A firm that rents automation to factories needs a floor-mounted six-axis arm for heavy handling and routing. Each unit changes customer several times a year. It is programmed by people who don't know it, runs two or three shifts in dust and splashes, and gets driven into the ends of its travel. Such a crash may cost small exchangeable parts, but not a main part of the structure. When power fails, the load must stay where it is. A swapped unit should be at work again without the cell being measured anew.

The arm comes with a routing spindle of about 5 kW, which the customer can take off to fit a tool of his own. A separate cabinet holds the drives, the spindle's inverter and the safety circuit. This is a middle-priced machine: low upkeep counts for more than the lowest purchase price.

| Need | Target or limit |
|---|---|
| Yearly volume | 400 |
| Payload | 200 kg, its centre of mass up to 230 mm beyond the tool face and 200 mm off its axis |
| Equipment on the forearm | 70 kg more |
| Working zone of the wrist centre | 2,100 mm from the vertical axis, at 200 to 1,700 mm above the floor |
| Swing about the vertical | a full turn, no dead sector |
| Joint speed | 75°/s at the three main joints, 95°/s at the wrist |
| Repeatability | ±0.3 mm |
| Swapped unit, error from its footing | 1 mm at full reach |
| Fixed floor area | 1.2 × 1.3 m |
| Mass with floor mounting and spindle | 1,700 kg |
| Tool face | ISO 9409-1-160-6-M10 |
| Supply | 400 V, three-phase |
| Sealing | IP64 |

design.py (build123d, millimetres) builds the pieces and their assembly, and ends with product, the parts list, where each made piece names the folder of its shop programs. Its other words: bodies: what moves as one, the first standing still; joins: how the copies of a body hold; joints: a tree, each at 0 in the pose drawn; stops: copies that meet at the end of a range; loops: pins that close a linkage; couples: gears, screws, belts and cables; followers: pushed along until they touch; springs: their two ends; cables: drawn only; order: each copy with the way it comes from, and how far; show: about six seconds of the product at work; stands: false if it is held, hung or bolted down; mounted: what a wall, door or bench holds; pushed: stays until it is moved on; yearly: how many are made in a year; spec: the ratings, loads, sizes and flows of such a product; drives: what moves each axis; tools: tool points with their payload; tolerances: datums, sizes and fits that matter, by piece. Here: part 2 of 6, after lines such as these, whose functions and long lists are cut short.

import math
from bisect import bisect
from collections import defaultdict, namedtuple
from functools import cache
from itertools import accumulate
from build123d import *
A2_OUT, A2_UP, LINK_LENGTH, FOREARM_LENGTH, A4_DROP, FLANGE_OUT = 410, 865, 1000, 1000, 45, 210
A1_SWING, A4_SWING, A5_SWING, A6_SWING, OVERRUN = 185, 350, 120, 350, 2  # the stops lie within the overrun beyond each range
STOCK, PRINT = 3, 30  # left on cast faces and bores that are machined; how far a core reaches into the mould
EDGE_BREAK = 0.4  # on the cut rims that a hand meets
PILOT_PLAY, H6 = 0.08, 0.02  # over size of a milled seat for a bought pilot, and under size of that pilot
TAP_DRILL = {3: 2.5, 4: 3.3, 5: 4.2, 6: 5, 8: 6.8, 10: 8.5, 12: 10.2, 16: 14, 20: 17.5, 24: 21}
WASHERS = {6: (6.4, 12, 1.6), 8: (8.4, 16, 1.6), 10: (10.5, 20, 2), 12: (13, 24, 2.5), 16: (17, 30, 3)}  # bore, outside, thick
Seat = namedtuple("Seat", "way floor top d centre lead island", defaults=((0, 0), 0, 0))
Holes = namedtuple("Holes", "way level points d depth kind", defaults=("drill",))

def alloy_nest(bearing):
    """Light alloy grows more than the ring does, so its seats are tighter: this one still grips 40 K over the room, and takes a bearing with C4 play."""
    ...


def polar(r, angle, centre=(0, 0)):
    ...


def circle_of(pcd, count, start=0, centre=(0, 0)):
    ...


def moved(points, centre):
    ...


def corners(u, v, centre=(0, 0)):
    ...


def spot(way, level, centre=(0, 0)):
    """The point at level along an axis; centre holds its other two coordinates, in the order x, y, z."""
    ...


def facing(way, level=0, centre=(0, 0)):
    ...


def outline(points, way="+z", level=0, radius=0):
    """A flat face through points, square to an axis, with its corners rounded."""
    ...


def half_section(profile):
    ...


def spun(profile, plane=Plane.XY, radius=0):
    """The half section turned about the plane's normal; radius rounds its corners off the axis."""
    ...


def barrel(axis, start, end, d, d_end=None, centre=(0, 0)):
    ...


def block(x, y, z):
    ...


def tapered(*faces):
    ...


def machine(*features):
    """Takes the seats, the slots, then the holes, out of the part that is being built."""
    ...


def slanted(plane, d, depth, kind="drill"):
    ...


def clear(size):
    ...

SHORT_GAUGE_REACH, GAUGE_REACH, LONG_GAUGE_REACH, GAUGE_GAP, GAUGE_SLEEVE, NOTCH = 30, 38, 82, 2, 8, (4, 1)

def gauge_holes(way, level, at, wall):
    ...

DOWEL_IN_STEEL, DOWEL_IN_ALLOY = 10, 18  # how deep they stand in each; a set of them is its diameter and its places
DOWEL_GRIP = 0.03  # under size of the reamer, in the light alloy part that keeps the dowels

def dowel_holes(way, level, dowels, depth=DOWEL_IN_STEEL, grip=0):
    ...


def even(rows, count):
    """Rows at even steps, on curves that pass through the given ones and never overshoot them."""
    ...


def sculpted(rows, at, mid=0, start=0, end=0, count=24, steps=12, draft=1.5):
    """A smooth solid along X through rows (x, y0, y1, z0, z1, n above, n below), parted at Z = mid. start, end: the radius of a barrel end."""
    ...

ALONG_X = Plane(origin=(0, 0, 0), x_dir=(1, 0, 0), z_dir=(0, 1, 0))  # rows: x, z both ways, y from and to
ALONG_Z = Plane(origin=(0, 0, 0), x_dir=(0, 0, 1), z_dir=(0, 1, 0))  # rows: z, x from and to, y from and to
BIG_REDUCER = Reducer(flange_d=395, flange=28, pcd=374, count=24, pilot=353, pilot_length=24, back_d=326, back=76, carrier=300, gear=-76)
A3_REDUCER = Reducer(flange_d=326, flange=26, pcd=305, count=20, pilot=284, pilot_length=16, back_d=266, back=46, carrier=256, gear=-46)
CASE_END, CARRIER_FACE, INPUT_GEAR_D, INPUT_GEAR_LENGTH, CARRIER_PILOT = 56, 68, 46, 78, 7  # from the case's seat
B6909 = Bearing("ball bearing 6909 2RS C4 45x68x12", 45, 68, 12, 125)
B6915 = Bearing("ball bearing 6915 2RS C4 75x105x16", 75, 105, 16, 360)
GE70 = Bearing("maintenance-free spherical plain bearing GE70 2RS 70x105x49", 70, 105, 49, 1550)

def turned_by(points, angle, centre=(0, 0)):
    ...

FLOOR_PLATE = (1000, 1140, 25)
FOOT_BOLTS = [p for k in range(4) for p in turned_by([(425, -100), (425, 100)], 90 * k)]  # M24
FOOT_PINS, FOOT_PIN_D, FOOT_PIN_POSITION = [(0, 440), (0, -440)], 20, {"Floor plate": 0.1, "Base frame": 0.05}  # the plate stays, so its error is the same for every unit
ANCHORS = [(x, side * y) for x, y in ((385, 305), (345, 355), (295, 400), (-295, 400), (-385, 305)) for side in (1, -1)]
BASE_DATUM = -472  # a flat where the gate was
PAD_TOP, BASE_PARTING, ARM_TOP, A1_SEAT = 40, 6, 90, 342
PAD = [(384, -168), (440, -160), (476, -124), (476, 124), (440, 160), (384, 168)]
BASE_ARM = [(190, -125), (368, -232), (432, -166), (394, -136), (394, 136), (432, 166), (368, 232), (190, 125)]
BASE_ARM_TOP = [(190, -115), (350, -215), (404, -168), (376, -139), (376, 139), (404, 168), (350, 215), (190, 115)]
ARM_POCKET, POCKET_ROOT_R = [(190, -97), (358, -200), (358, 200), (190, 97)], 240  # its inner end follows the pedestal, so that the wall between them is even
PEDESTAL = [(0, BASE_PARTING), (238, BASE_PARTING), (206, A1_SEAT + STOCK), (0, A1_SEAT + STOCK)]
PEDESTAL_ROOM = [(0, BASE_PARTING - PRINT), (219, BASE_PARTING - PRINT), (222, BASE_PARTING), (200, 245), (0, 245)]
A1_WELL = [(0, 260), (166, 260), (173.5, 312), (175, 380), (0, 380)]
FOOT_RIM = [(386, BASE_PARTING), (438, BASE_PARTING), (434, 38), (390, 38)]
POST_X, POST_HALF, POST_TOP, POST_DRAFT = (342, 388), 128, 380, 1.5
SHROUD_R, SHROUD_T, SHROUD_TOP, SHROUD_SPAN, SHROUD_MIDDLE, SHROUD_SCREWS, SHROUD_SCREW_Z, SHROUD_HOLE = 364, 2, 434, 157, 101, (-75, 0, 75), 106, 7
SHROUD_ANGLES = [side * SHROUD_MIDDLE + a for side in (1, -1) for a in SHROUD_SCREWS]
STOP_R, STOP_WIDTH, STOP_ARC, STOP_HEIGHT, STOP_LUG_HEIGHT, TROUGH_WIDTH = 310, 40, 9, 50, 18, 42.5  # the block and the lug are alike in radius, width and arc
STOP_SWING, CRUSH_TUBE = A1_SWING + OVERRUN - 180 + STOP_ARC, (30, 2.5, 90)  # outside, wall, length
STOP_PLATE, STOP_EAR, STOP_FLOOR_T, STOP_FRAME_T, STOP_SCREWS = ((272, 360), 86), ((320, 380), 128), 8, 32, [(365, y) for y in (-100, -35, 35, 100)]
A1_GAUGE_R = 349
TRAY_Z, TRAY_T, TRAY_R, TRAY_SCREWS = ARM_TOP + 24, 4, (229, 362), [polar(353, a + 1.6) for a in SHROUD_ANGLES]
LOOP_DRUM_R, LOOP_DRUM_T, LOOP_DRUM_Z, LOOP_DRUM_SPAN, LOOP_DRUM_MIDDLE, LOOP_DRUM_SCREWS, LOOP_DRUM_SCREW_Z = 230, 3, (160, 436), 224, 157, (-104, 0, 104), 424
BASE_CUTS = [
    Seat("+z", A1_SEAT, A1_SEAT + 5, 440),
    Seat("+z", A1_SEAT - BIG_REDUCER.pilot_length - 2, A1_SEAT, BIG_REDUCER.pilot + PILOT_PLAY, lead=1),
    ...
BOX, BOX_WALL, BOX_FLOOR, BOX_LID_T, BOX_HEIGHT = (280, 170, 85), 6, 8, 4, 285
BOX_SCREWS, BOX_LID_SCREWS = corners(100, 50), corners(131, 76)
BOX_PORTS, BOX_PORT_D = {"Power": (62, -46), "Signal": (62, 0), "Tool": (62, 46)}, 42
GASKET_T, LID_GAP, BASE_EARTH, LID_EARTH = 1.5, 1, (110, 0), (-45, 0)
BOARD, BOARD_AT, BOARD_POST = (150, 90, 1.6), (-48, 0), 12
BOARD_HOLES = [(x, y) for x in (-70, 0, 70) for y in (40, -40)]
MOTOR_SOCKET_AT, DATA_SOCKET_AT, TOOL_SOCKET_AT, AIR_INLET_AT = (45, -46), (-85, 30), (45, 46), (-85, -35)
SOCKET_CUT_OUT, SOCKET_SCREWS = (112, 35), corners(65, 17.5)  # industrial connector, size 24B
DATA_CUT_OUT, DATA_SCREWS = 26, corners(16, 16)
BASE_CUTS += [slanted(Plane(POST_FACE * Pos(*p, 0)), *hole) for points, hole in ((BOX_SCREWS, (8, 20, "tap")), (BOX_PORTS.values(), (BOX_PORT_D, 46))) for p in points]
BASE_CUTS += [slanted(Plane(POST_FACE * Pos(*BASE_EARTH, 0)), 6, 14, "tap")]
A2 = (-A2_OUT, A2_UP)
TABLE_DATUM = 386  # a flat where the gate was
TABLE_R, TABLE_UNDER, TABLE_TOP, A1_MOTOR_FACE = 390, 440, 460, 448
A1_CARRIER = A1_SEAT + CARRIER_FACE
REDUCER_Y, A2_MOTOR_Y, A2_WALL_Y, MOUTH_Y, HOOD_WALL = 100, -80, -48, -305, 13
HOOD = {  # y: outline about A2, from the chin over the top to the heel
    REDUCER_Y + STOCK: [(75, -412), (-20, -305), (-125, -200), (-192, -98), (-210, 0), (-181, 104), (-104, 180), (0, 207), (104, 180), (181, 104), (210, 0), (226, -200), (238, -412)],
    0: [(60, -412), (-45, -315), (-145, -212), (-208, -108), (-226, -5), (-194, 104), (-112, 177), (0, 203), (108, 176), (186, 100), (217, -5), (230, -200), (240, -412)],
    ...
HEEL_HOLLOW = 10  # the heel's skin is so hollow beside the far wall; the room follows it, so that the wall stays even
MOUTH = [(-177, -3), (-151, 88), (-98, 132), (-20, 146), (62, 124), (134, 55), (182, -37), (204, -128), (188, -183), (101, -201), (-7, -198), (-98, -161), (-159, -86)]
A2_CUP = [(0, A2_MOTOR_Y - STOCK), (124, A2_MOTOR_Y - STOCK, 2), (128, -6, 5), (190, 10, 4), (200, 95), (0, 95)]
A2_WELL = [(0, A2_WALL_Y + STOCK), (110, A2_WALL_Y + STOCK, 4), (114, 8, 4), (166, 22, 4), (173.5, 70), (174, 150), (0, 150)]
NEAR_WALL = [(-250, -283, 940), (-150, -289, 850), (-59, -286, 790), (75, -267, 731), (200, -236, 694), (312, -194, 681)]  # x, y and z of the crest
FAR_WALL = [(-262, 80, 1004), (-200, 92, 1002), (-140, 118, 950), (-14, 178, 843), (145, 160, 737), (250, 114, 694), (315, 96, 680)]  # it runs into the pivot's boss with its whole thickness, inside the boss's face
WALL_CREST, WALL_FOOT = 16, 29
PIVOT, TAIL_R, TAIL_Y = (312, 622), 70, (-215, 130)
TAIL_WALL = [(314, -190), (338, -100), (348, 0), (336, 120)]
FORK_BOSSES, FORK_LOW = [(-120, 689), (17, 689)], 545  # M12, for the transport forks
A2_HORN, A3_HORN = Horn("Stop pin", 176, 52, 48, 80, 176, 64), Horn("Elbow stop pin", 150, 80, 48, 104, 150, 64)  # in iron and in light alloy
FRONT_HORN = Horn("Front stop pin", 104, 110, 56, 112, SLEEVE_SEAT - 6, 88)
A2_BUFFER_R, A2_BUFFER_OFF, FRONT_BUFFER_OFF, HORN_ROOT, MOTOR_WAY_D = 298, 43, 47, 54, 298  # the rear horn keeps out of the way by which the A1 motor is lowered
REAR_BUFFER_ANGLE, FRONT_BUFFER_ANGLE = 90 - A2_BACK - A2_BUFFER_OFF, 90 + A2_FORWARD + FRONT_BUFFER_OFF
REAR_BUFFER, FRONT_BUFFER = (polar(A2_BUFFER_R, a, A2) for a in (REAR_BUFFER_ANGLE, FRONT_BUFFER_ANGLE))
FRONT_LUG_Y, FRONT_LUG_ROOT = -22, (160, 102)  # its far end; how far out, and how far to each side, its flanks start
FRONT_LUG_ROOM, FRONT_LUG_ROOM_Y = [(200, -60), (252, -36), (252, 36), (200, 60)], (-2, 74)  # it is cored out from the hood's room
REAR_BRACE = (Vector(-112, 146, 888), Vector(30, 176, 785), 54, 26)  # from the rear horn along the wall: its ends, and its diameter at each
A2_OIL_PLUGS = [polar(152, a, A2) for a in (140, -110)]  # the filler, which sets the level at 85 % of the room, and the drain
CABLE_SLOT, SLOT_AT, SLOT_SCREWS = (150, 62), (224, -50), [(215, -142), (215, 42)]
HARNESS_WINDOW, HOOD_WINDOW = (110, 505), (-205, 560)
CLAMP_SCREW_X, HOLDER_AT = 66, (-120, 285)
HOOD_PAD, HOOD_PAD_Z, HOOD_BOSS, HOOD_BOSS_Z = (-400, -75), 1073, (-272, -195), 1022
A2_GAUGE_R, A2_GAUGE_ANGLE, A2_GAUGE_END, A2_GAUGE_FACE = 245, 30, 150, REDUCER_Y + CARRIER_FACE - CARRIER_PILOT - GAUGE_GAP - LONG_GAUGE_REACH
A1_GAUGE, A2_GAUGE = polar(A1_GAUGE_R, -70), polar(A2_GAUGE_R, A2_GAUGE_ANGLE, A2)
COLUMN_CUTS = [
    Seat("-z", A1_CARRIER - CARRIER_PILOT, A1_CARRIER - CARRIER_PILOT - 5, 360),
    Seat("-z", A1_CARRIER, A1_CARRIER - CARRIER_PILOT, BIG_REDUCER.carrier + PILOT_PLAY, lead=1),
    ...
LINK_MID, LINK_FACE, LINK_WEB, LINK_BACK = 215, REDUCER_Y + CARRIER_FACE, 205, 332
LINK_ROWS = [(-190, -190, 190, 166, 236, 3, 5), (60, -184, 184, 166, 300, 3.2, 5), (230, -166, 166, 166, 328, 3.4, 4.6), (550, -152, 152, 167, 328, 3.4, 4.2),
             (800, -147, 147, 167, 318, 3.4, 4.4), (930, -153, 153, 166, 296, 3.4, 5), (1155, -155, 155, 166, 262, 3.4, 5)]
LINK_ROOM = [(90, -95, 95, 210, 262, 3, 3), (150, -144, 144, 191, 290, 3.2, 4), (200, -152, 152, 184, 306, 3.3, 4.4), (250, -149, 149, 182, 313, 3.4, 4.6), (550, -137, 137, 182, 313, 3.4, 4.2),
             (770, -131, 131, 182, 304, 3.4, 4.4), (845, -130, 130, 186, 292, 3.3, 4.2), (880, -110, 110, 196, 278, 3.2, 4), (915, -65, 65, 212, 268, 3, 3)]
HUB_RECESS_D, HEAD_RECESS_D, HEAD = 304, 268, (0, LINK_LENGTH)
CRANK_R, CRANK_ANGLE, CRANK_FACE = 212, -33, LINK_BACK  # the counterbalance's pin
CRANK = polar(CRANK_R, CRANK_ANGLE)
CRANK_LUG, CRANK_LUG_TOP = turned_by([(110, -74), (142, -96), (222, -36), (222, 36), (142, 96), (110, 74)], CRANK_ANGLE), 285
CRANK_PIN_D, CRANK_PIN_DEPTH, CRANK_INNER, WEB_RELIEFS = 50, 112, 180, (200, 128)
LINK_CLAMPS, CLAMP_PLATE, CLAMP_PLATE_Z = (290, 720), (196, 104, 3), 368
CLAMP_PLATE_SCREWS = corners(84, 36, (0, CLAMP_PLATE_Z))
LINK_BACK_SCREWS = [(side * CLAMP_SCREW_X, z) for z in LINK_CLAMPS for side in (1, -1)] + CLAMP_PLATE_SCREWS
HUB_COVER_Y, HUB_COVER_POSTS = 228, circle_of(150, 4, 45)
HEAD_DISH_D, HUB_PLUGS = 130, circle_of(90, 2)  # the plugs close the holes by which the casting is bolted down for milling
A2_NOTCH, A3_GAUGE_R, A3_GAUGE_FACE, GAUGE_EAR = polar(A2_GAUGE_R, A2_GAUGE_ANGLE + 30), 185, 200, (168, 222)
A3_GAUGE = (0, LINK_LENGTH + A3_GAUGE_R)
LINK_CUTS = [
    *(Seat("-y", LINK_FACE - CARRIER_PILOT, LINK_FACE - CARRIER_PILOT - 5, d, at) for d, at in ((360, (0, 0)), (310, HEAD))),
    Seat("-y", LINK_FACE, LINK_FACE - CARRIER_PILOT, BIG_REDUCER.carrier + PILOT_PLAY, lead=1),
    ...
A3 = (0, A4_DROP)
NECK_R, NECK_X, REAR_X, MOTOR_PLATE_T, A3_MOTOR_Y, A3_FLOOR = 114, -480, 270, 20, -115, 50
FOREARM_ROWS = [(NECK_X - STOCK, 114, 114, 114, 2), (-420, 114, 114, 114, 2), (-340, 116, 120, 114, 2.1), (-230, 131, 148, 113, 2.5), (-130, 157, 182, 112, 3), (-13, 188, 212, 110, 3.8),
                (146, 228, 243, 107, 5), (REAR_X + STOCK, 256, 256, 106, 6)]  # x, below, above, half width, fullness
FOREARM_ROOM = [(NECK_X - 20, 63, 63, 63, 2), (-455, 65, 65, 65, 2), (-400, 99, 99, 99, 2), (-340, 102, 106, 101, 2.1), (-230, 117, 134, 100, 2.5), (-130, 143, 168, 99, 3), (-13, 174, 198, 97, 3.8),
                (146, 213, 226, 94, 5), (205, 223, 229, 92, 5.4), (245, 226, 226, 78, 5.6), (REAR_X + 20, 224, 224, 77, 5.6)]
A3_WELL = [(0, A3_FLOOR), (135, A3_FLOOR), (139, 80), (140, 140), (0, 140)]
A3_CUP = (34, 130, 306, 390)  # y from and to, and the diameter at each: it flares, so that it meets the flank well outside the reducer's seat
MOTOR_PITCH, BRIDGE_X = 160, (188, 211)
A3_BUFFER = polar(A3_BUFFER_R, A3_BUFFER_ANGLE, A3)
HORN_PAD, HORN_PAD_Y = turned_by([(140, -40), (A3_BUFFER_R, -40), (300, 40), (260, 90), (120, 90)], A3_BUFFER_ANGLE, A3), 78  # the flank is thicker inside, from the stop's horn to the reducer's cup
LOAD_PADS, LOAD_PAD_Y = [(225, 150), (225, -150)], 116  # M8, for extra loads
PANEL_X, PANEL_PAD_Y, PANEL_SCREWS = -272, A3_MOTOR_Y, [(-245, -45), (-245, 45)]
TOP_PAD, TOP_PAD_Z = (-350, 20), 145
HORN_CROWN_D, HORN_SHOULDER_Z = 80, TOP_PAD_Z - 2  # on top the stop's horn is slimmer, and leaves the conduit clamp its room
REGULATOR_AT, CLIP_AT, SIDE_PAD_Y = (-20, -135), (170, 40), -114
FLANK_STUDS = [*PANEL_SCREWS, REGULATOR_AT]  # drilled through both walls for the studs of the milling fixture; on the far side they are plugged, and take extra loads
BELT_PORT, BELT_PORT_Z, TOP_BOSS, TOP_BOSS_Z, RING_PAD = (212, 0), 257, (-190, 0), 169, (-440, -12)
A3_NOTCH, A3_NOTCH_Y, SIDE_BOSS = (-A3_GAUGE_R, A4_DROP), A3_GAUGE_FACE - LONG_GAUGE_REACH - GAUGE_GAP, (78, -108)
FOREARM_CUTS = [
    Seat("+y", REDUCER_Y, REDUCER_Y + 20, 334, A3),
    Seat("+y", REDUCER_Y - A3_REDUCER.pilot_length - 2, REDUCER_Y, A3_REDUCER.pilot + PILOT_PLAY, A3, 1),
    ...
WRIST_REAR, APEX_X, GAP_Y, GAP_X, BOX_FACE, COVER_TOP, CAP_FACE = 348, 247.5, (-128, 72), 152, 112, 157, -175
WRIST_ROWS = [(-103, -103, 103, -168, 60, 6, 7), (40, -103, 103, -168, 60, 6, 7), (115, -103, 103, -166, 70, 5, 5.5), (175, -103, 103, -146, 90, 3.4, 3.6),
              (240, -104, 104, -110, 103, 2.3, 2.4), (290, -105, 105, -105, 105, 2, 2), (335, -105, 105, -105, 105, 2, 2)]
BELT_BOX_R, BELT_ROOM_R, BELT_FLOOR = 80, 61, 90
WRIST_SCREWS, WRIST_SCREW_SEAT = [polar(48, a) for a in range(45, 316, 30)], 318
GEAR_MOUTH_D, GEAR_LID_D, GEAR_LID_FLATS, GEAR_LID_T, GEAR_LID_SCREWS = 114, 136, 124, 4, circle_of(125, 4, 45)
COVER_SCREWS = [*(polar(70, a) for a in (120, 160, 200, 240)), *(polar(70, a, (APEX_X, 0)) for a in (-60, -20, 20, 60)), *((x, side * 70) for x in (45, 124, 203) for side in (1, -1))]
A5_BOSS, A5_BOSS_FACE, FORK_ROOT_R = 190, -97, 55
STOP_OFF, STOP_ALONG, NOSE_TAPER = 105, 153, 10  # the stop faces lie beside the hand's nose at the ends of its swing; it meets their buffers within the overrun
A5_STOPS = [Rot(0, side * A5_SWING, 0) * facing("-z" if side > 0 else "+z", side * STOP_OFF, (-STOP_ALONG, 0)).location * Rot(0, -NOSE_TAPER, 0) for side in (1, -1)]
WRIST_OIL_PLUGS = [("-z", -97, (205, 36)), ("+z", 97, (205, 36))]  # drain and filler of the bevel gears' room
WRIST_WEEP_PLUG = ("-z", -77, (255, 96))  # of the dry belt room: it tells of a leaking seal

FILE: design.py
CARTRIDGE_D, CARTRIDGE_SEAT, CARTRIDGE_FLANGE, CARTRIDGE_SCREWS = 76, 62, (102, 7), circle_of(89, 6, 30)  # distances from the bevels' apex
NEAR_BEARING, FAR_BEARING, TRUNNION = 40, 73, 75  # where each bearing begins
INNER_BELT, OUTER_BELT, PULLEY_WIDTH, SMALL_BEARING, BEVEL_SHAFT_END = 94, 121, 21, 36, 119
HAND_PILOT, HAND_FLANGE_D, HAND_PCD, HAND_CARRIER = 158, 190, 174, 130  # strain wave unit, size 50
HAND_CASE_SCREWS = circle_of(HAND_PCD, 12, 15)
A5_SEAT, A5_FLANGE, A5_CARRIER_Y, A5_CARRIER_SCREWS = -149, 16, -80, circle_of(50, 6, 30)
CAP_D, CAP_T, CAP_SCREWS = 152, 4, circle_of(139, 8, 22.5)
A4_DOWELS, HAND_CASE_DOWELS, A5_CARRIER_DOWELS = (12, circle_of(132, 2, 90)), (6, corners(*polar(HAND_PCD / 2, 60))), (8, circle_of(104, 4, 45))  # they share the torque with the screws
A5_DOWEL_DEPTH = 14
FLANGE_DOWELS = (6, [polar(44, a) for a in (0, 90, 180, 240)])  # uneven, so that the tool flange goes on one way only
HAND_GAUGE_R, A5_GAUGE_Y, A6_GAUGE_X = 98, -138, -150
WHEEL_SEAL, WHEEL_SEAL_Z, MESH_SHIM = (45, 62, 7), 57, 0.5  # the shims are chosen at assembly, to set each bevel's contact and play
# Each wrist belt runs over a roller on an eccentric post, which gives 0.8 of slack for fitting and takes up 1.4
IDLER, IDLER_THROW, IDLER_FACE, IDLER_FOOT_D = (85, 14.5), 6, 88, 34
IDLER_SCREWS = [(IDLER[0] - IDLER_THROW, -IDLER[1]), (APEX_X - IDLER[0] + IDLER_THROW, IDLER[1])]
CHEEK_STUDS = [polar(HAND_PCD / 2, a) for a in (-30, 15, 30)]  # drilled through both cheeks for the studs of the milling fixture, and plugged
CHEEK_HOLES = [Holes("-y", A5_SEAT, CHEEK_STUDS, TAP_DRILL[6], A5_BOSS_FACE - A5_SEAT + 2), Holes("+y", BELT_FLOOR, CHEEK_STUDS, 8, BELT_FLOOR - GAP_Y[1] + 4, "tap through")]
WRIST_CUTS = [
    Seat("+x", WRIST_REAR, WRIST_REAR + STOCK + 1, 200),
    Seat("+x", WRIST_REAR - 6, WRIST_REAR, 74, lead=0.5),
    Seat("-x", GAP_X, GAP_X - 6, GEAR_LID_D + 4),
    Seat("+x", APEX_X + WHEEL_SEAL_Z, WRIST_REAR - 6, WHEEL_SEAL[1], lead=0.5),
    Seat("-x", APEX_X + NEAR_BEARING + B6909.width + MESH_SHIM, APEX_X + NEAR_BEARING - 5, 2 * alloy_nest(B6909)),
    *(Seat("+y", IDLER_FACE, BELT_FLOOR + 1, IDLER_FOOT_D + 2 * IDLER_THROW + 1, p) for p in IDLER_SCREWS),
    Seat("+y", CARTRIDGE_SEAT, CARTRIDGE_SEAT + 6, CARTRIDGE_FLANGE[0] + 2, (APEX_X, 0)),
    Seat("+y", 40, CARTRIDGE_SEAT, CARTRIDGE_D, (APEX_X, 0), 0.5),
    Seat("+y", GAP_Y[1] - 2, BELT_FLOOR + 1, 2 * alloy_nest(B6915)),
    Seat("-y", CAP_FACE + CAP_T, CAP_FACE - 2, 206),
    Seat("-y", A5_SEAT, CAP_FACE + CAP_T, HAND_FLANGE_D + 1),
    Seat("-y", A5_BOSS_FACE + 2, A5_SEAT, HAND_PILOT + PILOT_PLAY, lead=0.5),
    Holes("-x", WRIST_SCREW_SEAT - STOCK - 4, WRIST_SCREWS, 16.5, STOCK + 4, "flat"),
    Holes("+x", WRIST_REAR, WRIST_SCREWS, clear(8), 33),
    Holes("-x", GAP_X, GEAR_LID_SCREWS, 5, 10, "tap"),
    *(slanted(Plane(stop), 6, 10, "tap") for stop in A5_STOPS),
    *(Holes(way, z + math.copysign(14, z), [p], 12, 42, "tap through") for way, z, p in (*WRIST_OIL_PLUGS, WRIST_WEEP_PLUG)),
    Holes("+y", IDLER_FACE, IDLER_SCREWS[:1], 8, 20, "tap through"),
    Holes("+y", IDLER_FACE, IDLER_SCREWS[1:], 8, 17, "tap"),
    Holes("+z", HAND_GAUGE_R + 8, [(0, A5_GAUGE_Y)], 24, 8, "flat"),
    *gauge_holes("+z", HAND_GAUGE_R, (0, A5_GAUGE_Y), HAND_GAUGE_R - HAND_PILOT / 2),
    Holes("+y", CARTRIDGE_SEAT, moved(CARTRIDGE_SCREWS, (APEX_X, 0)), 5, 11, "tap"),
    Holes("+y", BOX_FACE, COVER_SCREWS, 6, 14, "tap"),
    Holes("-y", A5_SEAT, HAND_CASE_SCREWS, 6, 14, "tap"),
    *CHEEK_HOLES,
    dowel_holes("+x", WRIST_REAR, A4_DOWELS, DOWEL_IN_ALLOY),
    dowel_holes("-y", A5_SEAT, HAND_CASE_DOWELS, DOWEL_IN_ALLOY, DOWEL_GRIP),
]

# ---- Swivel housing (origin at the wrist centre) and tool flange
SWIVEL_R, SWIVEL_Y, A6_SEAT, A6_FLANGE, TOOL_FLANGE_T = 98, (-93, 68), -168, 10, 22
NOSE_R, NOSE_END, A6_BACK, SWIVEL_FLOOR = (87, 97), A6_SEAT - 5, 63, -62
FLANGE_SCREWS, A6_PLUG, A6_PLUG_Z = circle_of(78, 12, 15), (-86, 0), -91
SWIVEL_OIL_PLANES = [Plane((x, -10, z), z_dir=(x, 0, z)) for x, z in (polar(SWIVEL_R, a) for a in (40, -40))]  # filler and drain of the bevel gears' room
INNER_SEAL = (15, 24, 5)  # on the A5 shafts
FLOOR_SEAL_Y = A5_CARRIER_Y + INNER_SEAL[2] + 1  # the shoulder for the seal that keeps the bevels' oil out of the A5 reducer
TOOL_HOLES, TOOL_DOWEL = circle_of(160, 6, 30), (0, 80)  # ISO 9409-1-160-6-M10
SWIVEL_CUTS = [
    Seat("-y", SWIVEL_Y[0], SWIVEL_Y[0] - 5, 2 * SWIVEL_R + 6),
    Seat("-y", A5_CARRIER_Y, SWIVEL_Y[0], HAND_CARRIER + PILOT_PLAY, lead=0.5),
    Seat("-y", FLOOR_SEAL_Y, A5_CARRIER_Y, INNER_SEAL[1], lead=0.5),
    Seat("+y", CARTRIDGE_SEAT, SWIVEL_Y[1] + 2, CARTRIDGE_FLANGE[0] + 2),
    Seat("+y", 40, CARTRIDGE_SEAT, CARTRIDGE_D, lead=0.5),
    Seat("-x", A6_SEAT, A6_SEAT - 8, 2 * NOSE_R[1] + 12),
    Seat("-x", A6_SEAT + A6_BACK + 2, A6_SEAT, HAND_PILOT + PILOT_PLAY, lead=0.5),
    Seat("-x", -CARTRIDGE_SEAT, -CARTRIDGE_SEAT - 6, CARTRIDGE_FLANGE[0] + 2),
    Seat("-x", -42, -CARTRIDGE_SEAT, CARTRIDGE_D, lead=0.5),
    Holes("+y", SWIVEL_FLOOR + STOCK, [(0, 0)], 50, STOCK, "flat"),
    Holes("+y", SWIVEL_FLOOR + STOCK, A5_CARRIER_SCREWS, WASHERS[12][1] + 1, STOCK, "flat"),
    Holes("-y", A5_CARRIER_Y, A5_CARRIER_SCREWS, clear(12), SWIVEL_FLOOR - A5_CARRIER_Y + 1),
    Holes("-y", A5_CARRIER_Y, [(0, 0)], 20, SWIVEL_FLOOR - A5_CARRIER_Y + 1),
    Holes("+y", CARTRIDGE_SEAT, CARTRIDGE_SCREWS, 5, 11, "tap"),
    dowel_holes("-y", A5_CARRIER_Y, A5_CARRIER_DOWELS, A5_DOWEL_DEPTH, DOWEL_GRIP),
    dowel_holes("-x", A6_SEAT, HAND_CASE_DOWELS, DOWEL_IN_ALLOY, DOWEL_GRIP),
    Holes("-x", A6_SEAT, HAND_CASE_SCREWS, 6, 17, "tap"),
    Holes("-x", -CARTRIDGE_SEAT, CARTRIDGE_SCREWS, 5, 11, "tap"),
    *gauge_holes("-y", -HAND_GAUGE_R, (A6_GAUGE_X, 0), HAND_GAUGE_R - HAND_PILOT / 2),
    Holes("-z", A6_PLUG_Z, [A6_PLUG], 12, 44, "tap through"),
    *(slanted(plane, 12, 25, "tap through") for plane in SWIVEL_OIL_PLANES),
]


# ---- Castings: each is its skin, less its cored rooms, less what is machined
def drawn_in(points, by):
    """The outline made smaller by so much on each side of its box."""
    (u0, u1), (v0, v1) = ((min(c), max(c)) for c in zip(*points))
    return [(u0 + by + (u - u0) * (1 - 2 * by / (u1 - u0)), v0 + by + (v - v0) * (1 - 2 * by / (v1 - v0))) for u, v in points]


def drafted(points, way, start, end, by, radius=0):
    return tapered(outline(points, way, start, radius), outline(drawn_in(points, by), way, end, radius))


def stop_pin_core(horn, at):
    return barrel("y", horn.face - horn.depth + 1, horn.face + STOCK + 1, horn.d - 9, horn.d - 2 * STOCK + 0.5, at)


@cache
def base_skin():
    slope = math.tan(math.radians(POST_DRAFT))
    post_foot = corners((POST_X[1] - POST_X[0]) / 2 + (ARM_TOP - PAD_TOP) * slope, POST_HALF, (sum(POST_X) / 2, 0))
    lug = [(SHROUD_R - 24, ARM_TOP - 5), (SHROUD_R, ARM_TOP - 5), (SHROUD_R - 0.7, TRAY_Z), (SHROUD_R - 20, TRAY_Z)]
    with BuildPart() as base:
        add(spun(PEDESTAL))
        revolve(half_section(FOOT_RIM), Axis.Z)
        for angle in range(0, 360, 90):
            add(tapered(outline(turned_by(BASE_ARM, angle), level=BASE_PARTING, radius=10), outline(turned_by(BASE_ARM_TOP, angle), level=ARM_TOP, radius=10)))
            add([drafted(turned_by(PAD, angle), "+z", BASE_PARTING, end, by, 12) for end, by in ((PAD_TOP + STOCK, 2), (-STOCK, 0.5))])
        add(drafted(post_foot, "+z", PAD_TOP, POST_TOP + STOCK, (POST_TOP + STOCK - PAD_TOP) * slope, 6))
        for angle in SHROUD_ANGLES:
            add((Solid.revolve(half_section(lug), 8, Axis.Z).rotate(Axis.Z, -4) & drafted(corners(60, 18, (SHROUD_R, 0)), "+z", ARM_TOP - 6, TRAY_Z + 1, 2)).rotate(Axis.Z, angle))
        add(spun(A1_WELL, radius=8), mode=Mode.SUBTRACT)
    return base.part


def arm_pocket(level, by, lean):
    face = (outline(drawn_in(ARM_POCKET, by), level=level) - Face(Wire.make_circle(POCKET_ROOT_R + lean, facing("-z", level).rotated((0, 0, 180))))).face()
    return face.fillet_2d(12, face.vertices())


@cache
def base_cores():
    pocket = tapered(*(arm_pocket(z, by, lean) for z, by, lean in ((BASE_PARTING - PRINT, 2, 1), (BASE_PARTING, 0, 0), (ARM_TOP - 16, 5, 1.5))))
    pocket = pocket.fillet(5, pocket.faces().sort_by(Axis.Z)[-1].edges())
    return [spun(PEDESTAL_ROOM, radius=15), *(pocket.rotate(Axis.Z, angle) for angle in range(0, 360, 90))]


@cache
def base_casting():
    return base_skin().cut(*base_cores())


@cache
def make_base_frame():
    with BuildPart() as base:
        add(base_casting())
        split(bisect_by=Plane.XY)
        split(bisect_by=facing("-z", POST_TOP))
        split(bisect_by=facing("+x", BASE_DATUM))
        machine(*BASE_CUTS)
    return base.part


def hood_wire(y, points):
    curve = Edge.make_spline([spot("y", y, p) for p in moved(points, A2)], parameters=list(range(len(points))))
    return Wire([curve, Edge.make_line(curve @ 1, curve @ 0)])


def inside_of(points, wall):
    """The hood's outline, a wall further in, standing on the table."""
    out = []
    for before, here, after in zip([points[0], *points], points, [*points[1:], points[-1]]):
        du, dv = after[0] - before[0], after[1] - before[1]
        out.append((here[0] + wall * dv / math.hypot(du, dv), here[1] - wall * du / math.hypot(du, dv)))
    floor = TABLE_TOP + 6 - A2_UP
    return [(out[0][0] - 12, floor), *out[1:-1], (out[-1][0], floor)]


def column_wall(rows):
    """A wall that stands on the table: round crest, drafted flanks and a flared foot."""
    wires, r, foot, flare = [], WALL_CREST / 2, WALL_FOOT / 2, 12
    for x, y, z in even(rows, 12):
        at = lambda dy, height: Vector(x, y + dy, height)
        sides = [[Edge.make_line(at(s * r, z - r), at(s * foot, TABLE_TOP + flare)),
                  Edge.make_three_point_arc(at(s * foot, TABLE_TOP + flare), at(s * (foot + 2.6), TABLE_TOP + 3), at(s * (foot + 10), TABLE_TOP - 4))] for s in (1, -1)]
        crest = Edge.make_three_point_arc(at(-r, z - r), at(0, z), at(r, z - r))
        wires.append(Wire([crest, *sides[0], Edge.make_line(at(foot + 10, TABLE_TOP - 4), at(-foot - 10, TABLE_TOP - 4)), *sides[1][::-1]]))
    return Solid.make_loft(wires)


def front_lug(start, end):
    """Round the pin, with flanks that spread to the reducer's cup."""
    (root, half), r = FRONT_LUG_ROOT, FRONT_HORN.boss / 2
    out = belt_outline([(root, -half, 1), (A2_BUFFER_R, 0, r), (root, half, 1)], 0)
    plane = Plane(spot("y", start, A2), x_dir=spot("y", 0, polar(1, FRONT_BUFFER_ANGLE)), z_dir=(0, 1, 0))
    return Solid.extrude(plane * Face(out), (0, end - start, 0))


@cache
def hood_room():
    levels = (REDUCER_Y - HOOD_WALL, 0, -110, -205, MOUTH_Y + 31)
    far, *others = (inside_of(points, HOOD_WALL + 3 * (y < -250)) for y, points in zip(levels, HOOD.values()))
    far[-2:] = moved(far[-2:], (-HEEL_HOLLOW, 0))
    room = Solid.make_loft([hood_wire(y, points) for y, points in zip(levels, (far, *others))])
    lips = [Wire([Edge.make_spline([spot("y", MOUTH_Y + y, p) for p in moved(drawn_in(MOUTH, -flare), A2)], periodic=True, parameters=list(range(len(MOUTH) + 1)))]) for y, flare in ((35, 0), (8, 0), (-3, 9), (-40, 9))]
    room = room.cut(spun(A2_CUP, facing("+y", 0, A2)), front_lug(12, REDUCER_Y), *(barrel("y", -5, 14, 26, 34, p) for p in A2_OIL_PLUGS))
    return room.fuse(Solid.make_loft(lips, ruled=True), drafted(turned_by(FRONT_LUG_ROOM, FRONT_BUFFER_ANGLE, A2), "+y", *FRONT_LUG_ROOM_Y, 1.5, 12))


@cache
def column_cores():
    """The hood's room, the well of the A2 reducer, and the pivot's bore."""
    seat = GE70.outside / 2 - STOCK
    bore = [(seat, -85), (seat, 40), (46, 44), (46, 58), (56, 70)]
    pivot = [(0, TAIL_Y[0] + bore[0][1]), *((r, TAIL_Y[0] + y) for r, y in bore), *((r, TAIL_Y[1] - y) for r, y in bore[::-1]), (0, TAIL_Y[1] - bore[0][1])]
    return [hood_room(), spun(A2_WELL, facing("+y", 0, A2)), spun(pivot, facing("+y", 0, PIVOT))]

@cache
def column_skin():
    hub, tail = A1_CARRIER - CARRIER_PILOT - STOCK, facing("+y", 0, PIVOT)
    tail_ends, motor_way = (TAIL_Y[0] - STOCK, TAIL_Y[1] + STOCK), barrel("z", TABLE_TOP, HOOD_PAD_Z, MOTOR_WAY_D)
    lug = [(176, TABLE_UNDER + 1), (LOOP_DRUM_R, TABLE_UNDER + 1), (LOOP_DRUM_R - 0.7, LOOP_DRUM_SCREW_Z - 12), (176, LOOP_DRUM_SCREW_Z - 12)]
    with BuildPart() as column:
        add(spun([(0, hub), (170, hub), (178, TABLE_UNDER - 6), (184, TABLE_UNDER), (TABLE_R, TABLE_UNDER), (TABLE_R - 1, TABLE_TOP, 3), (0, TABLE_TOP)]))
        add(Solid.make_loft([hood_wire(y, points) for y, points in HOOD.items()]))
        add(column_wall(NEAR_WALL))
        add(column_wall(FAR_WALL))
        add(spun([(0, tail_ends[0]), (TAIL_R, tail_ends[0], 5), (TAIL_R, tail_ends[1], 5), (0, tail_ends[1])], tail))
        add(tapered(*(outline([*((x - 8, y) for x, y in TAIL_WALL), *((x + 8, y) for x, y in TAIL_WALL[::-1])], level=z) for z in (TABLE_TOP - 4, PIVOT[1] - 40))))
        for x, z in FORK_BOSSES:
            y = -309 if x < 0 else -301
            add(drafted(corners(27, (z - FORK_LOW) / 2 + 27, (x, (z + FORK_LOW) / 2)), "-y", -282, y, 3, 22))
            add([barrel("y", y + 2, y - 5, 30, 26, (x, level)) for level in (z, FORK_LOW)])
        add(drafted(turned_by(corners(48, 30, (A2_BUFFER_R - 42, 0)), REAR_BUFFER_ANGLE, A2), "+y", HORN_ROOT + 4, REDUCER_Y - 2, 1, 6).cut(motor_way))
        add(barrel("y", HORN_ROOT, A2_HORN.face + STOCK, A2_HORN.boss + 4, A2_HORN.boss, REAR_BUFFER).cut(motor_way))
        start, end, d, d_end = REAR_BRACE
        add(Solid.make_cone(d / 2, d_end / 2, (end - start).length, Plane(start, z_dir=end - start)).cut(motor_way))
        add([front_lug(FRONT_LUG_Y, REDUCER_Y + STOCK - 1), barrel("y", REDUCER_Y, FRONT_HORN.face + STOCK, FRONT_HORN.boss - 2, FRONT_HORN.boss - 4, FRONT_BUFFER)])
        add([barrel("z", A2_UP + 180, HOOD_PAD_Z, 110, 96, HOOD_PAD), barrel("z", A2_UP + 110, HOOD_BOSS_Z, 52, 44, HOOD_BOSS)])
        add(barrel("y", A2_GAUGE_FACE, A2_GAUGE_END, 36, 32, A2_GAUGE))
        add(drafted([polar(STOP_R + u, 180 + v) for u, v in corners(STOP_WIDTH / 2, STOP_ARC / 2)], "-z", TABLE_UNDER + 1, TABLE_UNDER - STOP_LUG_HEIGHT, 0.5, 3))
        for angle in LOOP_DRUM_SCREWS:
            rib = drafted(corners(40, 12, (LOOP_DRUM_R - 20, 0)), "-z", TABLE_UNDER + 2, LOOP_DRUM_SCREW_Z - 13, 1)
            add((Solid.revolve(half_section(lug), 12, Axis.Z).rotate(Axis.Z, -6) & rib).rotate(Axis.Z, LOOP_DRUM_MIDDLE + angle))
        add([stop_pin_core(A2_HORN, REAR_BUFFER), stop_pin_core(FRONT_HORN, FRONT_BUFFER)], mode=Mode.SUBTRACT)
        add(spun([(0, A1_MOTOR_FACE + STOCK), (141, A1_MOTOR_FACE + STOCK), (148, TABLE_TOP + 1), (0, TABLE_TOP + 1)]), mode=Mode.SUBTRACT)
        add(barrel("z", hub - 1, A1_CARRIER - STOCK, 290, 286), mode=Mode.SUBTRACT)
        add(drafted(corners(CABLE_SLOT[1] / 2, CABLE_SLOT[0] / 2, SLOT_AT), "+z", TABLE_TOP + 1, TABLE_UNDER - 1, 1, 25), mode=Mode.SUBTRACT)
        add(drafted(corners(85, 30, HARNESS_WINDOW), "+y", 215, 115, 2, 24), mode=Mode.SUBTRACT)
        add(barrel("x", -110, -210, 70, None, HOOD_WINDOW), mode=Mode.SUBTRACT)
    return column.part


@cache
def column_casting():
    return column_skin().cut(*column_cores())


@cache
def make_rotating_column():
    with BuildPart() as column:
        add(column_casting())
        split(bisect_by=facing("-y", TABLE_DATUM))
        machine(*COLUMN_CUTS)
    return column.part


@cache
def link_skin():
    face = LINK_FACE - CARRIER_PILOT - STOCK
    with BuildPart() as link:
        add(sculpted(LINK_ROWS, ALONG_Z, LINK_MID, start=190, end=155, count=40))
        add([barrel("y", 200, face, 354, 346), barrel("y", 200, face, 294, 288, HEAD)])
        add([barrel("y", LINK_MID, CRANK_FACE + STOCK, 96, 88, CRANK), barrel("y", LINK_MID, CRANK_INNER, 96, 88, CRANK)])
        add([drafted(CRANK_LUG, "+y", LINK_MID, end, by, 10) for end, by in ((CRANK_LUG_TOP, 3), (CRANK_INNER + 4, 1.5))])
        add([drafted(corners(22, 36, (0, A3_GAUGE[1] - 14)), "+y", LINK_MID, end, by, 18) for end, by in zip(GAUGE_EAR, (1.5, 0.3))])
        add(barrel("y", 195, face, 40, 34, A2_NOTCH))
        for z in LINK_CLAMPS:
            add(drafted(corners(CLAMP_SCREW_X + 22, 24, (0, z)), "+y", 300, LINK_BACK + STOCK, 4, 16))
        add([barrel("y", 312, LINK_BACK + STOCK, 32, 26, p) for p in CLAMP_PLATE_SCREWS])
        add([barrel("y", face - 1, LINK_FACE - STOCK, d - 6, d - 10, at) for d, at in ((BIG_REDUCER.carrier, (0, 0)), (A3_REDUCER.carrier, HEAD))], mode=Mode.SUBTRACT)
        add([spun([(0, 150), (d / 2 + 3, 150), (d / 2 - 3, LINK_WEB - 15), (0, LINK_WEB - 15)], facing("+y", 0, at), 6) for d, at in zip(WEB_RELIEFS, ((0, 0), HEAD))], mode=Mode.SUBTRACT)
    return link.part


@cache
def crank_core():
    r, ends = CRANK_PIN_D / 2 - STOCK, (CRANK_INNER, CRANK_FACE + STOCK)
    return spun([(0, ends[0] - PRINT), (r - 1, ends[0] - PRINT), (r, ends[0]), (r, ends[1]), (r - 1, ends[1] + PRINT), (0, ends[1] + PRINT)], facing("+y", 0, CRANK))


@cache
def link_prints():
    hub = spun([(0, LINK_WEB + STOCK), (HUB_RECESS_D / 2, LINK_WEB + STOCK), (HUB_RECESS_D / 2 - 4, 365), (0, 365)], facing("+y"), 6)
    head = spun([(0, LINK_WEB + STOCK), (HEAD_RECESS_D / 2, LINK_WEB + STOCK), (HEAD_RECESS_D / 2 - 4, 365), (0, 365)], facing("+y", 0, HEAD), 6)
    return [hub, head.fuse(barrel("y", LINK_WEB + STOCK + 1, LINK_WEB, HEAD_DISH_D + 2, HEAD_DISH_D - 6, HEAD))]


@cache
def link_core():
    with BuildPart() as core:
        add(sculpted(LINK_ROOM, ALONG_Z, 235))
        add([barrel("y", LINK_FACE, LINK_WEB + STOCK, d + 4, d - 4, at) for d, at in ((HUB_RECESS_D, (0, 0)), (HEAD_RECESS_D, HEAD))], mode=Mode.SUBTRACT)  # both webs stay whole under their screws
        add(link_prints())
        add([barrel("y", LINK_WEB, HUB_COVER_Y, 24, 20, p) for p in HUB_COVER_POSTS], mode=Mode.SUBTRACT)
        add([barrel("y", 330, 296, 30, 24, p) for p in LINK_BACK_SCREWS], mode=Mode.SUBTRACT)
    return core.part


@cache
def link_casting():
    return link_skin().cut(link_core(), crank_core())


@cache
def make_link_arm():
    with BuildPart() as link:
        add(link_casting())
        split(bisect_by=facing("-y", LINK_BACK))
        machine(*LINK_CUTS)
    return link.part


def forearm_body(rows, count, steps):
    return sculpted([(x, -above, below, -wide, wide, n, n) for x, below, above, wide, n in rows], ALONG_X, count=count, steps=steps)


@cache
def forearm_skin():
    with BuildPart() as arm:
        add(forearm_body(FOREARM_ROWS, 20, 22))
        add([barrel("y", 0, REDUCER_Y + STOCK, 336, 330, A3), barrel("y", 0, A3_MOTOR_Y - STOCK, 266, 258, A3)])
        crown, horn = (barrel("y", 0, A3_HORN.face + STOCK, d + 6, d, A3_BUFFER) for d in (HORN_CROWN_D, A3_HORN.boss))
        add([crown, horn & drafted(corners(A3_HORN.boss, A3_HORN.boss, (A3_BUFFER[0], HORN_SHOULDER_Z - A3_HORN.boss)), "+y", 0, A3_HORN.face + 2 * STOCK, 3)])
        add([barrel("y", 60, A3_NOTCH_Y, 34, 28, A3_NOTCH), *(barrel("y", 60, LOAD_PAD_Y, 58, 50, p) for p in LOAD_PADS)])
        add(drafted(corners(24, 70, (PANEL_SCREWS[0][0], 0)), "-y", -70, PANEL_PAD_Y, 4, 14))
        add([barrel("y", 60, LOAD_PAD_Y, 32, 26, p) for p in FLANK_STUDS])
        add([barrel("y", -70, SIDE_PAD_Y, 40, 32, p) for p in (REGULATOR_AT, CLIP_AT, SIDE_BOSS)])
        add(drafted(corners(CLAMP_SCREW_X + 24, 34, (TOP_PAD[0], TOP_PAD[1] - 10)), "+z", 95, TOP_PAD_Z, 4, 16))
        add([barrel("z", 215, BELT_PORT_Z, 56, 46, BELT_PORT), barrel("z", 130, TOP_BOSS_Z, 44, 34, TOP_BOSS), barrel("z", 95, TOP_PAD_Z, 44, 34, RING_PAD)])
        add([spun(A3_WELL, facing("+y", 0, A3), 5), stop_pin_core(A3_HORN, A3_BUFFER)], mode=Mode.SUBTRACT)
    return arm.part


@cache
def forearm_core():
    with BuildPart() as core:
        add(forearm_body(FOREARM_ROOM, 30, 12))
        add([barrel("y", *A3_CUP, A3), barrel("y", -80, -130, 246, 266, A3), barrel("y", 40, 130, A3_HORN.boss - 4, A3_HORN.boss + 4, A3_BUFFER), *(barrel("y", -90, -130, 22, 36, p) for p in PANEL_SCREWS)], mode=Mode.SUBTRACT)
        add(Solid.extrude(outline(corners((BRIDGE_X[1] + STOCK - BRIDGE_X[0]) / 2, 60, ((sum(BRIDGE_X) + STOCK) / 2, 0)), "+y", -120, 5), (0, 240, 0)), mode=Mode.SUBTRACT)
        add(Solid.extrude(outline(corners(9, 50, (A3_BUFFER[0], A3_BUFFER[1] + 8)), "+y", -120, 6), (0, 240, 0)), mode=Mode.SUBTRACT)  # a rib ties the stop's horn to both walls
        add(drafted(HORN_PAD, "+y", A3_CUP[1], HORN_PAD_Y, 4, 12), mode=Mode.SUBTRACT)
        add(barrel("x", BRIDGE_X[0] - 10, BRIDGE_X[1] + 10, 72))
    return core.part


@cache
def forearm_casting():
    return forearm_skin().cut(forearm_core())


@cache
def make_forearm():
    with BuildPart() as arm:
        add(forearm_casting())
        split(bisect_by=facing("-x", REAR_X))
        split(bisect_by=facing("+y", A3_MOTOR_Y))
        machine(*FOREARM_CUTS)
    return arm.part


def belt_box(radius, level, way="+y"):
    """The outline round both pulleys of the wrist."""
    plane = facing(way, level, (APEX_X / 2, 0))
    return plane * Face(Wire([Edge.make_three_point_arc((s * APEX_X / 2, -s * radius), (s * (APEX_X / 2 + radius), 0), (s * APEX_X / 2, s * radius)) for s in (1, -1)]
                             + [Edge.make_line((s * APEX_X / 2, s * radius), (-s * APEX_X / 2, s * radius)) for s in (1, -1)]))


@cache
def wrist_skin():
    with BuildPart() as wrist:
        add(sculpted(WRIST_ROWS, ALONG_X, start=103))
        add(barrel("x", 325, WRIST_REAR + STOCK, 192))
        add(tapered(belt_box(BELT_BOX_R + 3, 0), belt_box(BELT_BOX_R, BOX_FACE + STOCK)))
        add(spun([(0, 100), (102, 100), (100.5, -CAP_FACE - CAP_T + STOCK, 3), (0, -CAP_FACE - CAP_T + STOCK)], facing("-y")))
        add(tapered(belt_box(BELT_ROOM_R - 2, BELT_FLOOR), belt_box(BELT_ROOM_R, BOX_FACE + 5)), mode=Mode.SUBTRACT)
        add(barrel("y", CARTRIDGE_SEAT + STOCK, BELT_FLOOR + 1, 108, 111, (APEX_X, 0)), mode=Mode.SUBTRACT)
    return wrist.part


def swivel_nose(over=0):
    """A cone round the A6 reducer, dished where it passes under the belt cheek; over makes it so much larger."""
    root, rim = NOSE_R[0] + over, NOSE_R[1] + over
    knee = -A6_SEAT - (rim - root) / math.tan(math.radians(NOSE_TAPER))
    cone = spun([(0, 20), (root, 20), (root, knee), (rim, -A6_SEAT), (rim, -NOSE_END), (0, -NOSE_END)], facing("-x"))
    return cone.cut(barrel("y", SWIVEL_Y[1] - 2, SWIVEL_Y[1] + 38, 2 * (BELT_BOX_R + 3 - over), 2 * (BELT_BOX_R + 33 - over)))


@cache
def wrist_core():
    fork = [(-140, GAP_Y[0]), (GAP_X - STOCK, GAP_Y[0]), (GAP_X - STOCK, GAP_Y[1]), (-140, GAP_Y[1])]
    gap = outline(fork, level=-140)
    gap = Solid.extrude(gap.fillet_2d(FORK_ROOT_R, [v for v in gap.vertices() if v.X > 0 and v.Y < 0]), (0, 0, 280))
    relief = [stop * Solid.extrude(outline([(-200, -100 * side), (200, -100 * side), (200, GAP_Y[1] * side - side), (-200, GAP_Y[1] * side - side)], radius=12), (0, 0, 45)) for stop, side in zip(A5_STOPS, (-1, 1))]
    seat, boss = WRIST_SCREW_SEAT - STOCK, APEX_X + NEAR_BEARING - 2
    with BuildPart() as core:
        add(spun([(0, GAP_X + 17), (58, GAP_X + 17), (88, GAP_X + 48), (88, seat), (39.5, seat), (38.5, boss), (0, boss)], facing("+x"), 3))
        add(Solid.extrude(outline([(GAP_X + 14, -50), (GAP_X + 10, -134), (APEX_X, -82), (APEX_X, -50)], level=-48, radius=10), (0, 0, 96)))
        add(block((GAP_X + 36, 400), (44, 100), (-100, 100)), mode=Mode.SUBTRACT)
        add(block((GAP_X, 400), (60, 100), (-100, 100)), mode=Mode.SUBTRACT)
        add(gap.fuse(*(side & block((GAP_X - 40, 200), (-200, 200), (-140, 140)) for side in relief)).cut(barrel("y", GAP_Y[0] - 1, A5_BOSS_FACE, A5_BOSS + 3, A5_BOSS)))
        add([swivel_nose(5).rotate(Axis.Y, side * (A5_SWING + OVERRUN)) & block((0, GAP_X), (GAP_Y[1] - 5, BELT_FLOOR + 10), (-90, 90)) for side in (1, -1)])  # scoops in the belt cheek
        add([barrel("x", GAP_X - 10, GAP_X + 24, GEAR_MOUTH_D), barrel("x", boss - 5, WRIST_REAR + 20, WHEEL_SEAL[1] - 4)])
        add([barrel("y", 30, CARTRIDGE_SEAT + 25, CARTRIDGE_D - 5, CARTRIDGE_D - 8, (APEX_X, 0)), barrel("y", 60, BELT_FLOOR + 20, B6915.outside - 5, B6915.outside - 8)])
        add(spun([(0, 90), (HAND_PILOT / 2 - STOCK, 90), (HAND_PILOT / 2 - STOCK, -A5_SEAT + STOCK), (HAND_FLANGE_D / 2 - 2, -A5_SEAT + STOCK), (HAND_FLANGE_D / 2 - STOCK, 205), (0, 205)], facing("-y")))
    return core.part


@cache
def wrist_casting():
    return wrist_skin().cut(wrist_core())


@cache
def make_wrist_body():
    with BuildPart() as wrist:
        add(wrist_casting())
        split(bisect_by=facing("-y", BOX_FACE))
        machine(*WRIST_CUTS)
    return wrist.part


@cache
def swivel_skin():
    low = SWIVEL_Y[0] - STOCK
    with BuildPart() as swivel:
        add(spun([(0, low), (SWIVEL_R - 2.5, low, 3), (SWIVEL_R, 0), (SWIVEL_R - 2, SWIVEL_Y[1], 8), (0, SWIVEL_Y[1])], facing("+y")))
        add(swivel_nose())
        add([drafted(corners(18, 19, (A6_GAUGE_X + 1, 0)), "-y", -70, -HAND_GAUGE_R, 2, 6), barrel("z", -70, A6_PLUG_Z, 36, 30, A6_PLUG)])
    return swivel.part


@cache
def swivel_core():
    seat, pilot = CARTRIDGE_SEAT + STOCK, HAND_PILOT / 2 - STOCK
    bore = CARTRIDGE_D / 2 - STOCK
    with BuildPart() as core:
        add(spun([(0, SWIVEL_FLOOR + STOCK), (78, SWIVEL_FLOOR + STOCK), (78, 44), (0, 44)], facing("+y"), 8))
        add(block((-120, -45), (-100, 100), (-100, 100)), mode=Mode.SUBTRACT)
        add(spun([(0, 0), (bore, 0), (bore, seat), (49, seat), (48, 100), (0, 100)], facing("+y")))
        add(spun([(0, 30), (bore, 30), (bore, seat), (53, seat), (55, 98), (pilot, -A6_SEAT - A6_BACK + 1), (pilot, 215), (0, 215)], facing("-x")))
    return core.part


@cache
def swivel_casting():
    return swivel_skin().cut(swivel_core())


@cache
def make_swivel_housing():
    with BuildPart() as swivel:
        add(swivel_casting())
        machine(*SWIVEL_CUTS)
    return swivel.part


COVER_SCREW_SEAT, COVER_PLUG = BOX_FACE + 20, (90, 0)
COVER_CUTS = [Holes("+y", COVER_TOP, COVER_SCREWS, 12, COVER_TOP - COVER_SCREW_SEAT, "flat"), Holes("+y", COVER_SCREW_SEAT, COVER_SCREWS, clear(6), 22),
              Holes("+y", COVER_TOP, [COVER_PLUG], 24, 17, "tap through")]


@cache
def cover_skin():
    with BuildPart() as cover:
        add(tapered(belt_box(BELT_BOX_R, BOX_FACE - STOCK), belt_box(BELT_BOX_R - 1.5, COVER_TOP)))
        fillet(cover.faces().sort_by(Axis.Y)[-1].edges(), 16)
    return cover.part


@cache
def cover_core():
    with BuildPart() as core:
        add(tapered(*(belt_box(BELT_ROOM_R - by, y) for y, by in ((BOX_FACE - STOCK - PRINT, 2), (BOX_FACE - STOCK, 0), (COVER_TOP - 6, 2)))))
        fillet(core.faces().sort_by(Axis.Y)[-1].edges(), 6)
        add(barrel("y", COVER_TOP - 5, COVER_TOP - 10, 50, 40, COVER_PLUG), mode=Mode.SUBTRACT)
    return core.part


@cache
def cover_casting():
    return cover_skin().cut(cover_core())


@cache
def make_wrist_cover():
    with BuildPart() as cover:
        add(cover_casting())
        split(bisect_by=facing("+y", BOX_FACE))
        machine(*COVER_CUTS)
    return cover.part


# ---- Base: floor plate, shroud, connector box, board
FLOOR_CUTS = [Holes("+z", FLOOR_PLATE[2], FOOT_BOLTS, 24, FLOOR_PLATE[2] + 7, "tap through"), Holes("+z", FLOOR_PLATE[2], FOOT_PINS, FOOT_PIN_D, FLOOR_PLATE[2] + 4, "ream")]


@cache
def floor_blank():
    with BuildSketch() as blank:
        RectangleRounded(*FLOOR_PLATE[:2], 10)
        with Locations(*ANCHORS):
            Circle(13, mode=Mode.SUBTRACT)
    return blank.sketch


@cache
def make_floor_plate():
    with BuildPart() as plate:
        extrude(floor_blank(), FLOOR_PLATE[2])
        chamfer(plate.faces().sort_by(Axis.Z)[-1].edges(), EDGE_BREAK)
        machine(*FLOOR_CUTS)
    return plate.part


@cache
def make_shroud():
    with BuildPart() as shroud:
        wall = half_section([(SHROUD_R, ARM_TOP), (SHROUD_R + SHROUD_T, ARM_TOP), (SHROUD_R + SHROUD_T, SHROUD_TOP), (SHROUD_R, SHROUD_TOP)])
        revolve(wall.rotate(Axis.Z, -SHROUD_SPAN / 2), Axis.Z, SHROUD_SPAN)
        add([barrel("x", SHROUD_R - 5, SHROUD_R + 5, SHROUD_HOLE, None, (0, SHROUD_SCREW_Z)).rotate(Axis.Z, a) for a in SHROUD_SCREWS], mode=Mode.SUBTRACT)
    return shroud.part


BOX_RIM, BOARD_SCREWS = corners(BOX[0] / 2, BOX[1] / 2), moved(BOARD_HOLES, BOARD_AT)
BOX_CUTS = [Holes("+z", BOX_FLOOR, BOX_SCREWS, clear(8), BOX_FLOOR + STOCK + 1), Holes("+z", BOX[2], BOX_LID_SCREWS, 5, 13, "tap"),
            Holes("+z", BOX_FLOOR + BOARD_POST, BOARD_SCREWS, 3, 9, "tap"), Holes("+z", BOX_FLOOR, list(BOX_PORTS.values()), BOX_PORT_D, BOX_FLOOR + 2),
            Holes("+z", BOX_FLOOR, [BASE_EARTH], clear(6), BOX_FLOOR + 2)]


@cache
def box_skin():
    return drafted(BOX_RIM, "+z", BOX[2] + STOCK, 0, 2, 12)


@cache
def box_core():
    top, mouth = BOX[2] + STOCK, drawn_in(BOX_RIM, BOX_WALL)
    with BuildPart() as core:
        add(drafted(mouth, "+z", top, BOX_FLOOR, 2.5, 8))
        fillet(core.faces().sort_by(Axis.Z)[0].edges(), 3)
        add([barrel("z", top, 0, 15, 20, p) for p in BOX_LID_SCREWS], mode=Mode.SUBTRACT)
        add([barrel("z", BOX_FLOOR - 1, BOX_FLOOR + BOARD_POST, 9, 7.5, p) for p in BOARD_SCREWS], mode=Mode.SUBTRACT)
        add(drafted(mouth, "+z", top, top + PRINT, 2, 8))
    return core.part


@cache
def box_casting():
    return box_skin().cut(box_core())


@cache
def make_connector_box():
    with BuildPart() as box:
        add(box_casting())
        split(bisect_by=facing("-z", BOX[2]))
        machine(*BOX_CUTS)
    return box.part


LID_SOCKET_SCREWS = moved(SOCKET_SCREWS, MOTOR_SOCKET_AT) + moved(SOCKET_SCREWS, TOOL_SOCKET_AT) + moved(DATA_SCREWS, DATA_SOCKET_AT)
LID_CUTS = [Holes("+z", BOX_LID_T, LID_SOCKET_SCREWS, 4, BOX_LID_T + 2, "tap through"), Holes("+z", BOX_LID_T, [AIR_INLET_AT], 10, BOX_LID_T + 3, "tap through")]


@cache
def box_lid_blank():
    with BuildSketch() as blank:
        RectangleRounded(*BOX[:2], 12)
        with Locations(MOTOR_SOCKET_AT, TOOL_SOCKET_AT):
            RectangleRounded(*SOCKET_CUT_OUT, 3, mode=Mode.SUBTRACT)
        with Locations(DATA_SOCKET_AT):
            Circle(DATA_CUT_OUT / 2, mode=Mode.SUBTRACT)
        with Locations(*BOX_LID_SCREWS):
            Circle(clear(5) / 2, mode=Mode.SUBTRACT)
        with Locations(LID_EARTH):
            Circle(clear(6) / 2, mode=Mode.SUBTRACT)
    return blank.sketch


GASKET_CORNER, GASKET_HOLE = 11, 10.2
GASKET_WINDOW = [(u * x, v * y) for u, v in corners(1, 1) for x, y in ((133, 62), (117, 78))[::u * v]]

@cache
def make_lid_gasket():
    with BuildPart() as gasket:
        with BuildSketch():
            RectangleRounded(*BOX[:2], GASKET_CORNER)
            Polygon(*GASKET_WINDOW, align=None, mode=Mode.SUBTRACT)
            with Locations(*BOX_LID_SCREWS):
                Circle(GASKET_HOLE / 2, mode=Mode.SUBTRACT)
        extrude(amount=GASKET_T)
    return gasket.part


@cache
def make_box_lid():
    with BuildPart() as lid:
        extrude(box_lid_blank(), BOX_LID_T)
        machine(*LID_CUTS)
    return lid.part


@cache
def make_resolver_board():
    with BuildPart() as board:
        with BuildSketch():
            Rectangle(*BOARD[:2])
            with Locations(*BOARD_HOLES):
                Circle(1.6, mode=Mode.SUBTRACT)
        extrude(amount=BOARD[2])
    return board.part


# ---- Flat covers
SLOT_COVER_T, HUB_COVER_T, PULLEY_DISC_T, GROMMET = 3, 2, 4, (34, 150)  # a motor plug passes the grommet's opening


def flat_piece(blank, thickness, *cuts):
    with BuildPart() as piece:
        extrude(blank, thickness, dir=(0, 0, 1))
        machine(*cuts)
    return piece.part


def disc_blank(d, holes, hole_d):
    with BuildSketch() as blank:
        Circle(d / 2)
        if holes:
            with Locations(*holes):
                Circle(hole_d / 2, mode=Mode.SUBTRACT)
    return blank.sketch


@cache
def slot_cover_blank():
    with BuildSketch() as blank:
        with Locations(SLOT_AT):
            RectangleRounded(CABLE_SLOT[1] + 14, CABLE_SLOT[0] + 60, 8)
            RectangleRounded(*GROMMET, 8, mode=Mode.SUBTRACT)
        with Locations(*SLOT_SCREWS):
            Circle(clear(8) / 2, mode=Mode.SUBTRACT)
    return blank.sketch


@cache
def make_slot_cover():
    return flat_piece(slot_cover_blank(), SLOT_COVER_T)


@cache
def make_hub_cover():
    return flat_piece(disc_blank(HUB_RECESS_D - 6, HUB_COVER_POSTS, clear(6)), HUB_COVER_T)


@cache
def clamp_plate_blank():
    with BuildSketch() as blank:
        RectangleRounded(*CLAMP_PLATE[:2], 14)
        with Locations(*moved(CLAMP_PLATE_SCREWS, (0, -CLAMP_PLATE_Z))):
            Circle(clear(8) / 2, mode=Mode.SUBTRACT)
    return blank.sketch


@cache
def make_clamp_plate():
    return flat_piece(clamp_plate_blank(), CLAMP_PLATE[2])


@cache
def gear_lid_blank():
    with BuildSketch() as blank:
        add(disc_blank(GEAR_LID_D, GEAR_LID_SCREWS, clear(5)))
        Rectangle(2 * GEAR_LID_D, GEAR_LID_FLATS, mode=Mode.INTERSECT)
    return blank.sketch


@cache
def make_gear_lid():
    return flat_piece(gear_lid_blank(), GEAR_LID_T)


@cache
def make_cartridge_shim():
    return flat_piece(shim_blank(), MESH_SHIM)


def shim_blank():
    return disc_blank(CARTRIDGE_FLANGE[0], CARTRIDGE_SCREWS, clear(5)) - disc_blank(CARTRIDGE_D + 0.5, [], 0)


# ---- A1's trailing stop and cable guide
STOP_CONTACT = STOP_SWING + STOP_ARC / 2  # where the tubes begin
FLOOR_HOLES, FRAME_HOLES = (Holes("+z", t, STOP_SCREWS, clear(16), t + 1) for t in (STOP_FLOOR_T, STOP_FRAME_T))
A1_NOTCH = Holes("+z", STOP_FRAME_T, [(A1_GAUGE_R, 0)], *NOTCH)


def sector(radii, arc):
    """A piece of a ring about z, on +x."""
    inner, outer = ([polar(r, a) for a in (-arc / 2, 0, arc / 2)] for r in radii)
    return Face(Wire([Edge.make_three_point_arc(*inner), Edge.make_line(inner[2], outer[2]), Edge.make_three_point_arc(*outer[::-1]), Edge.make_line(outer[0], inner[0])]))
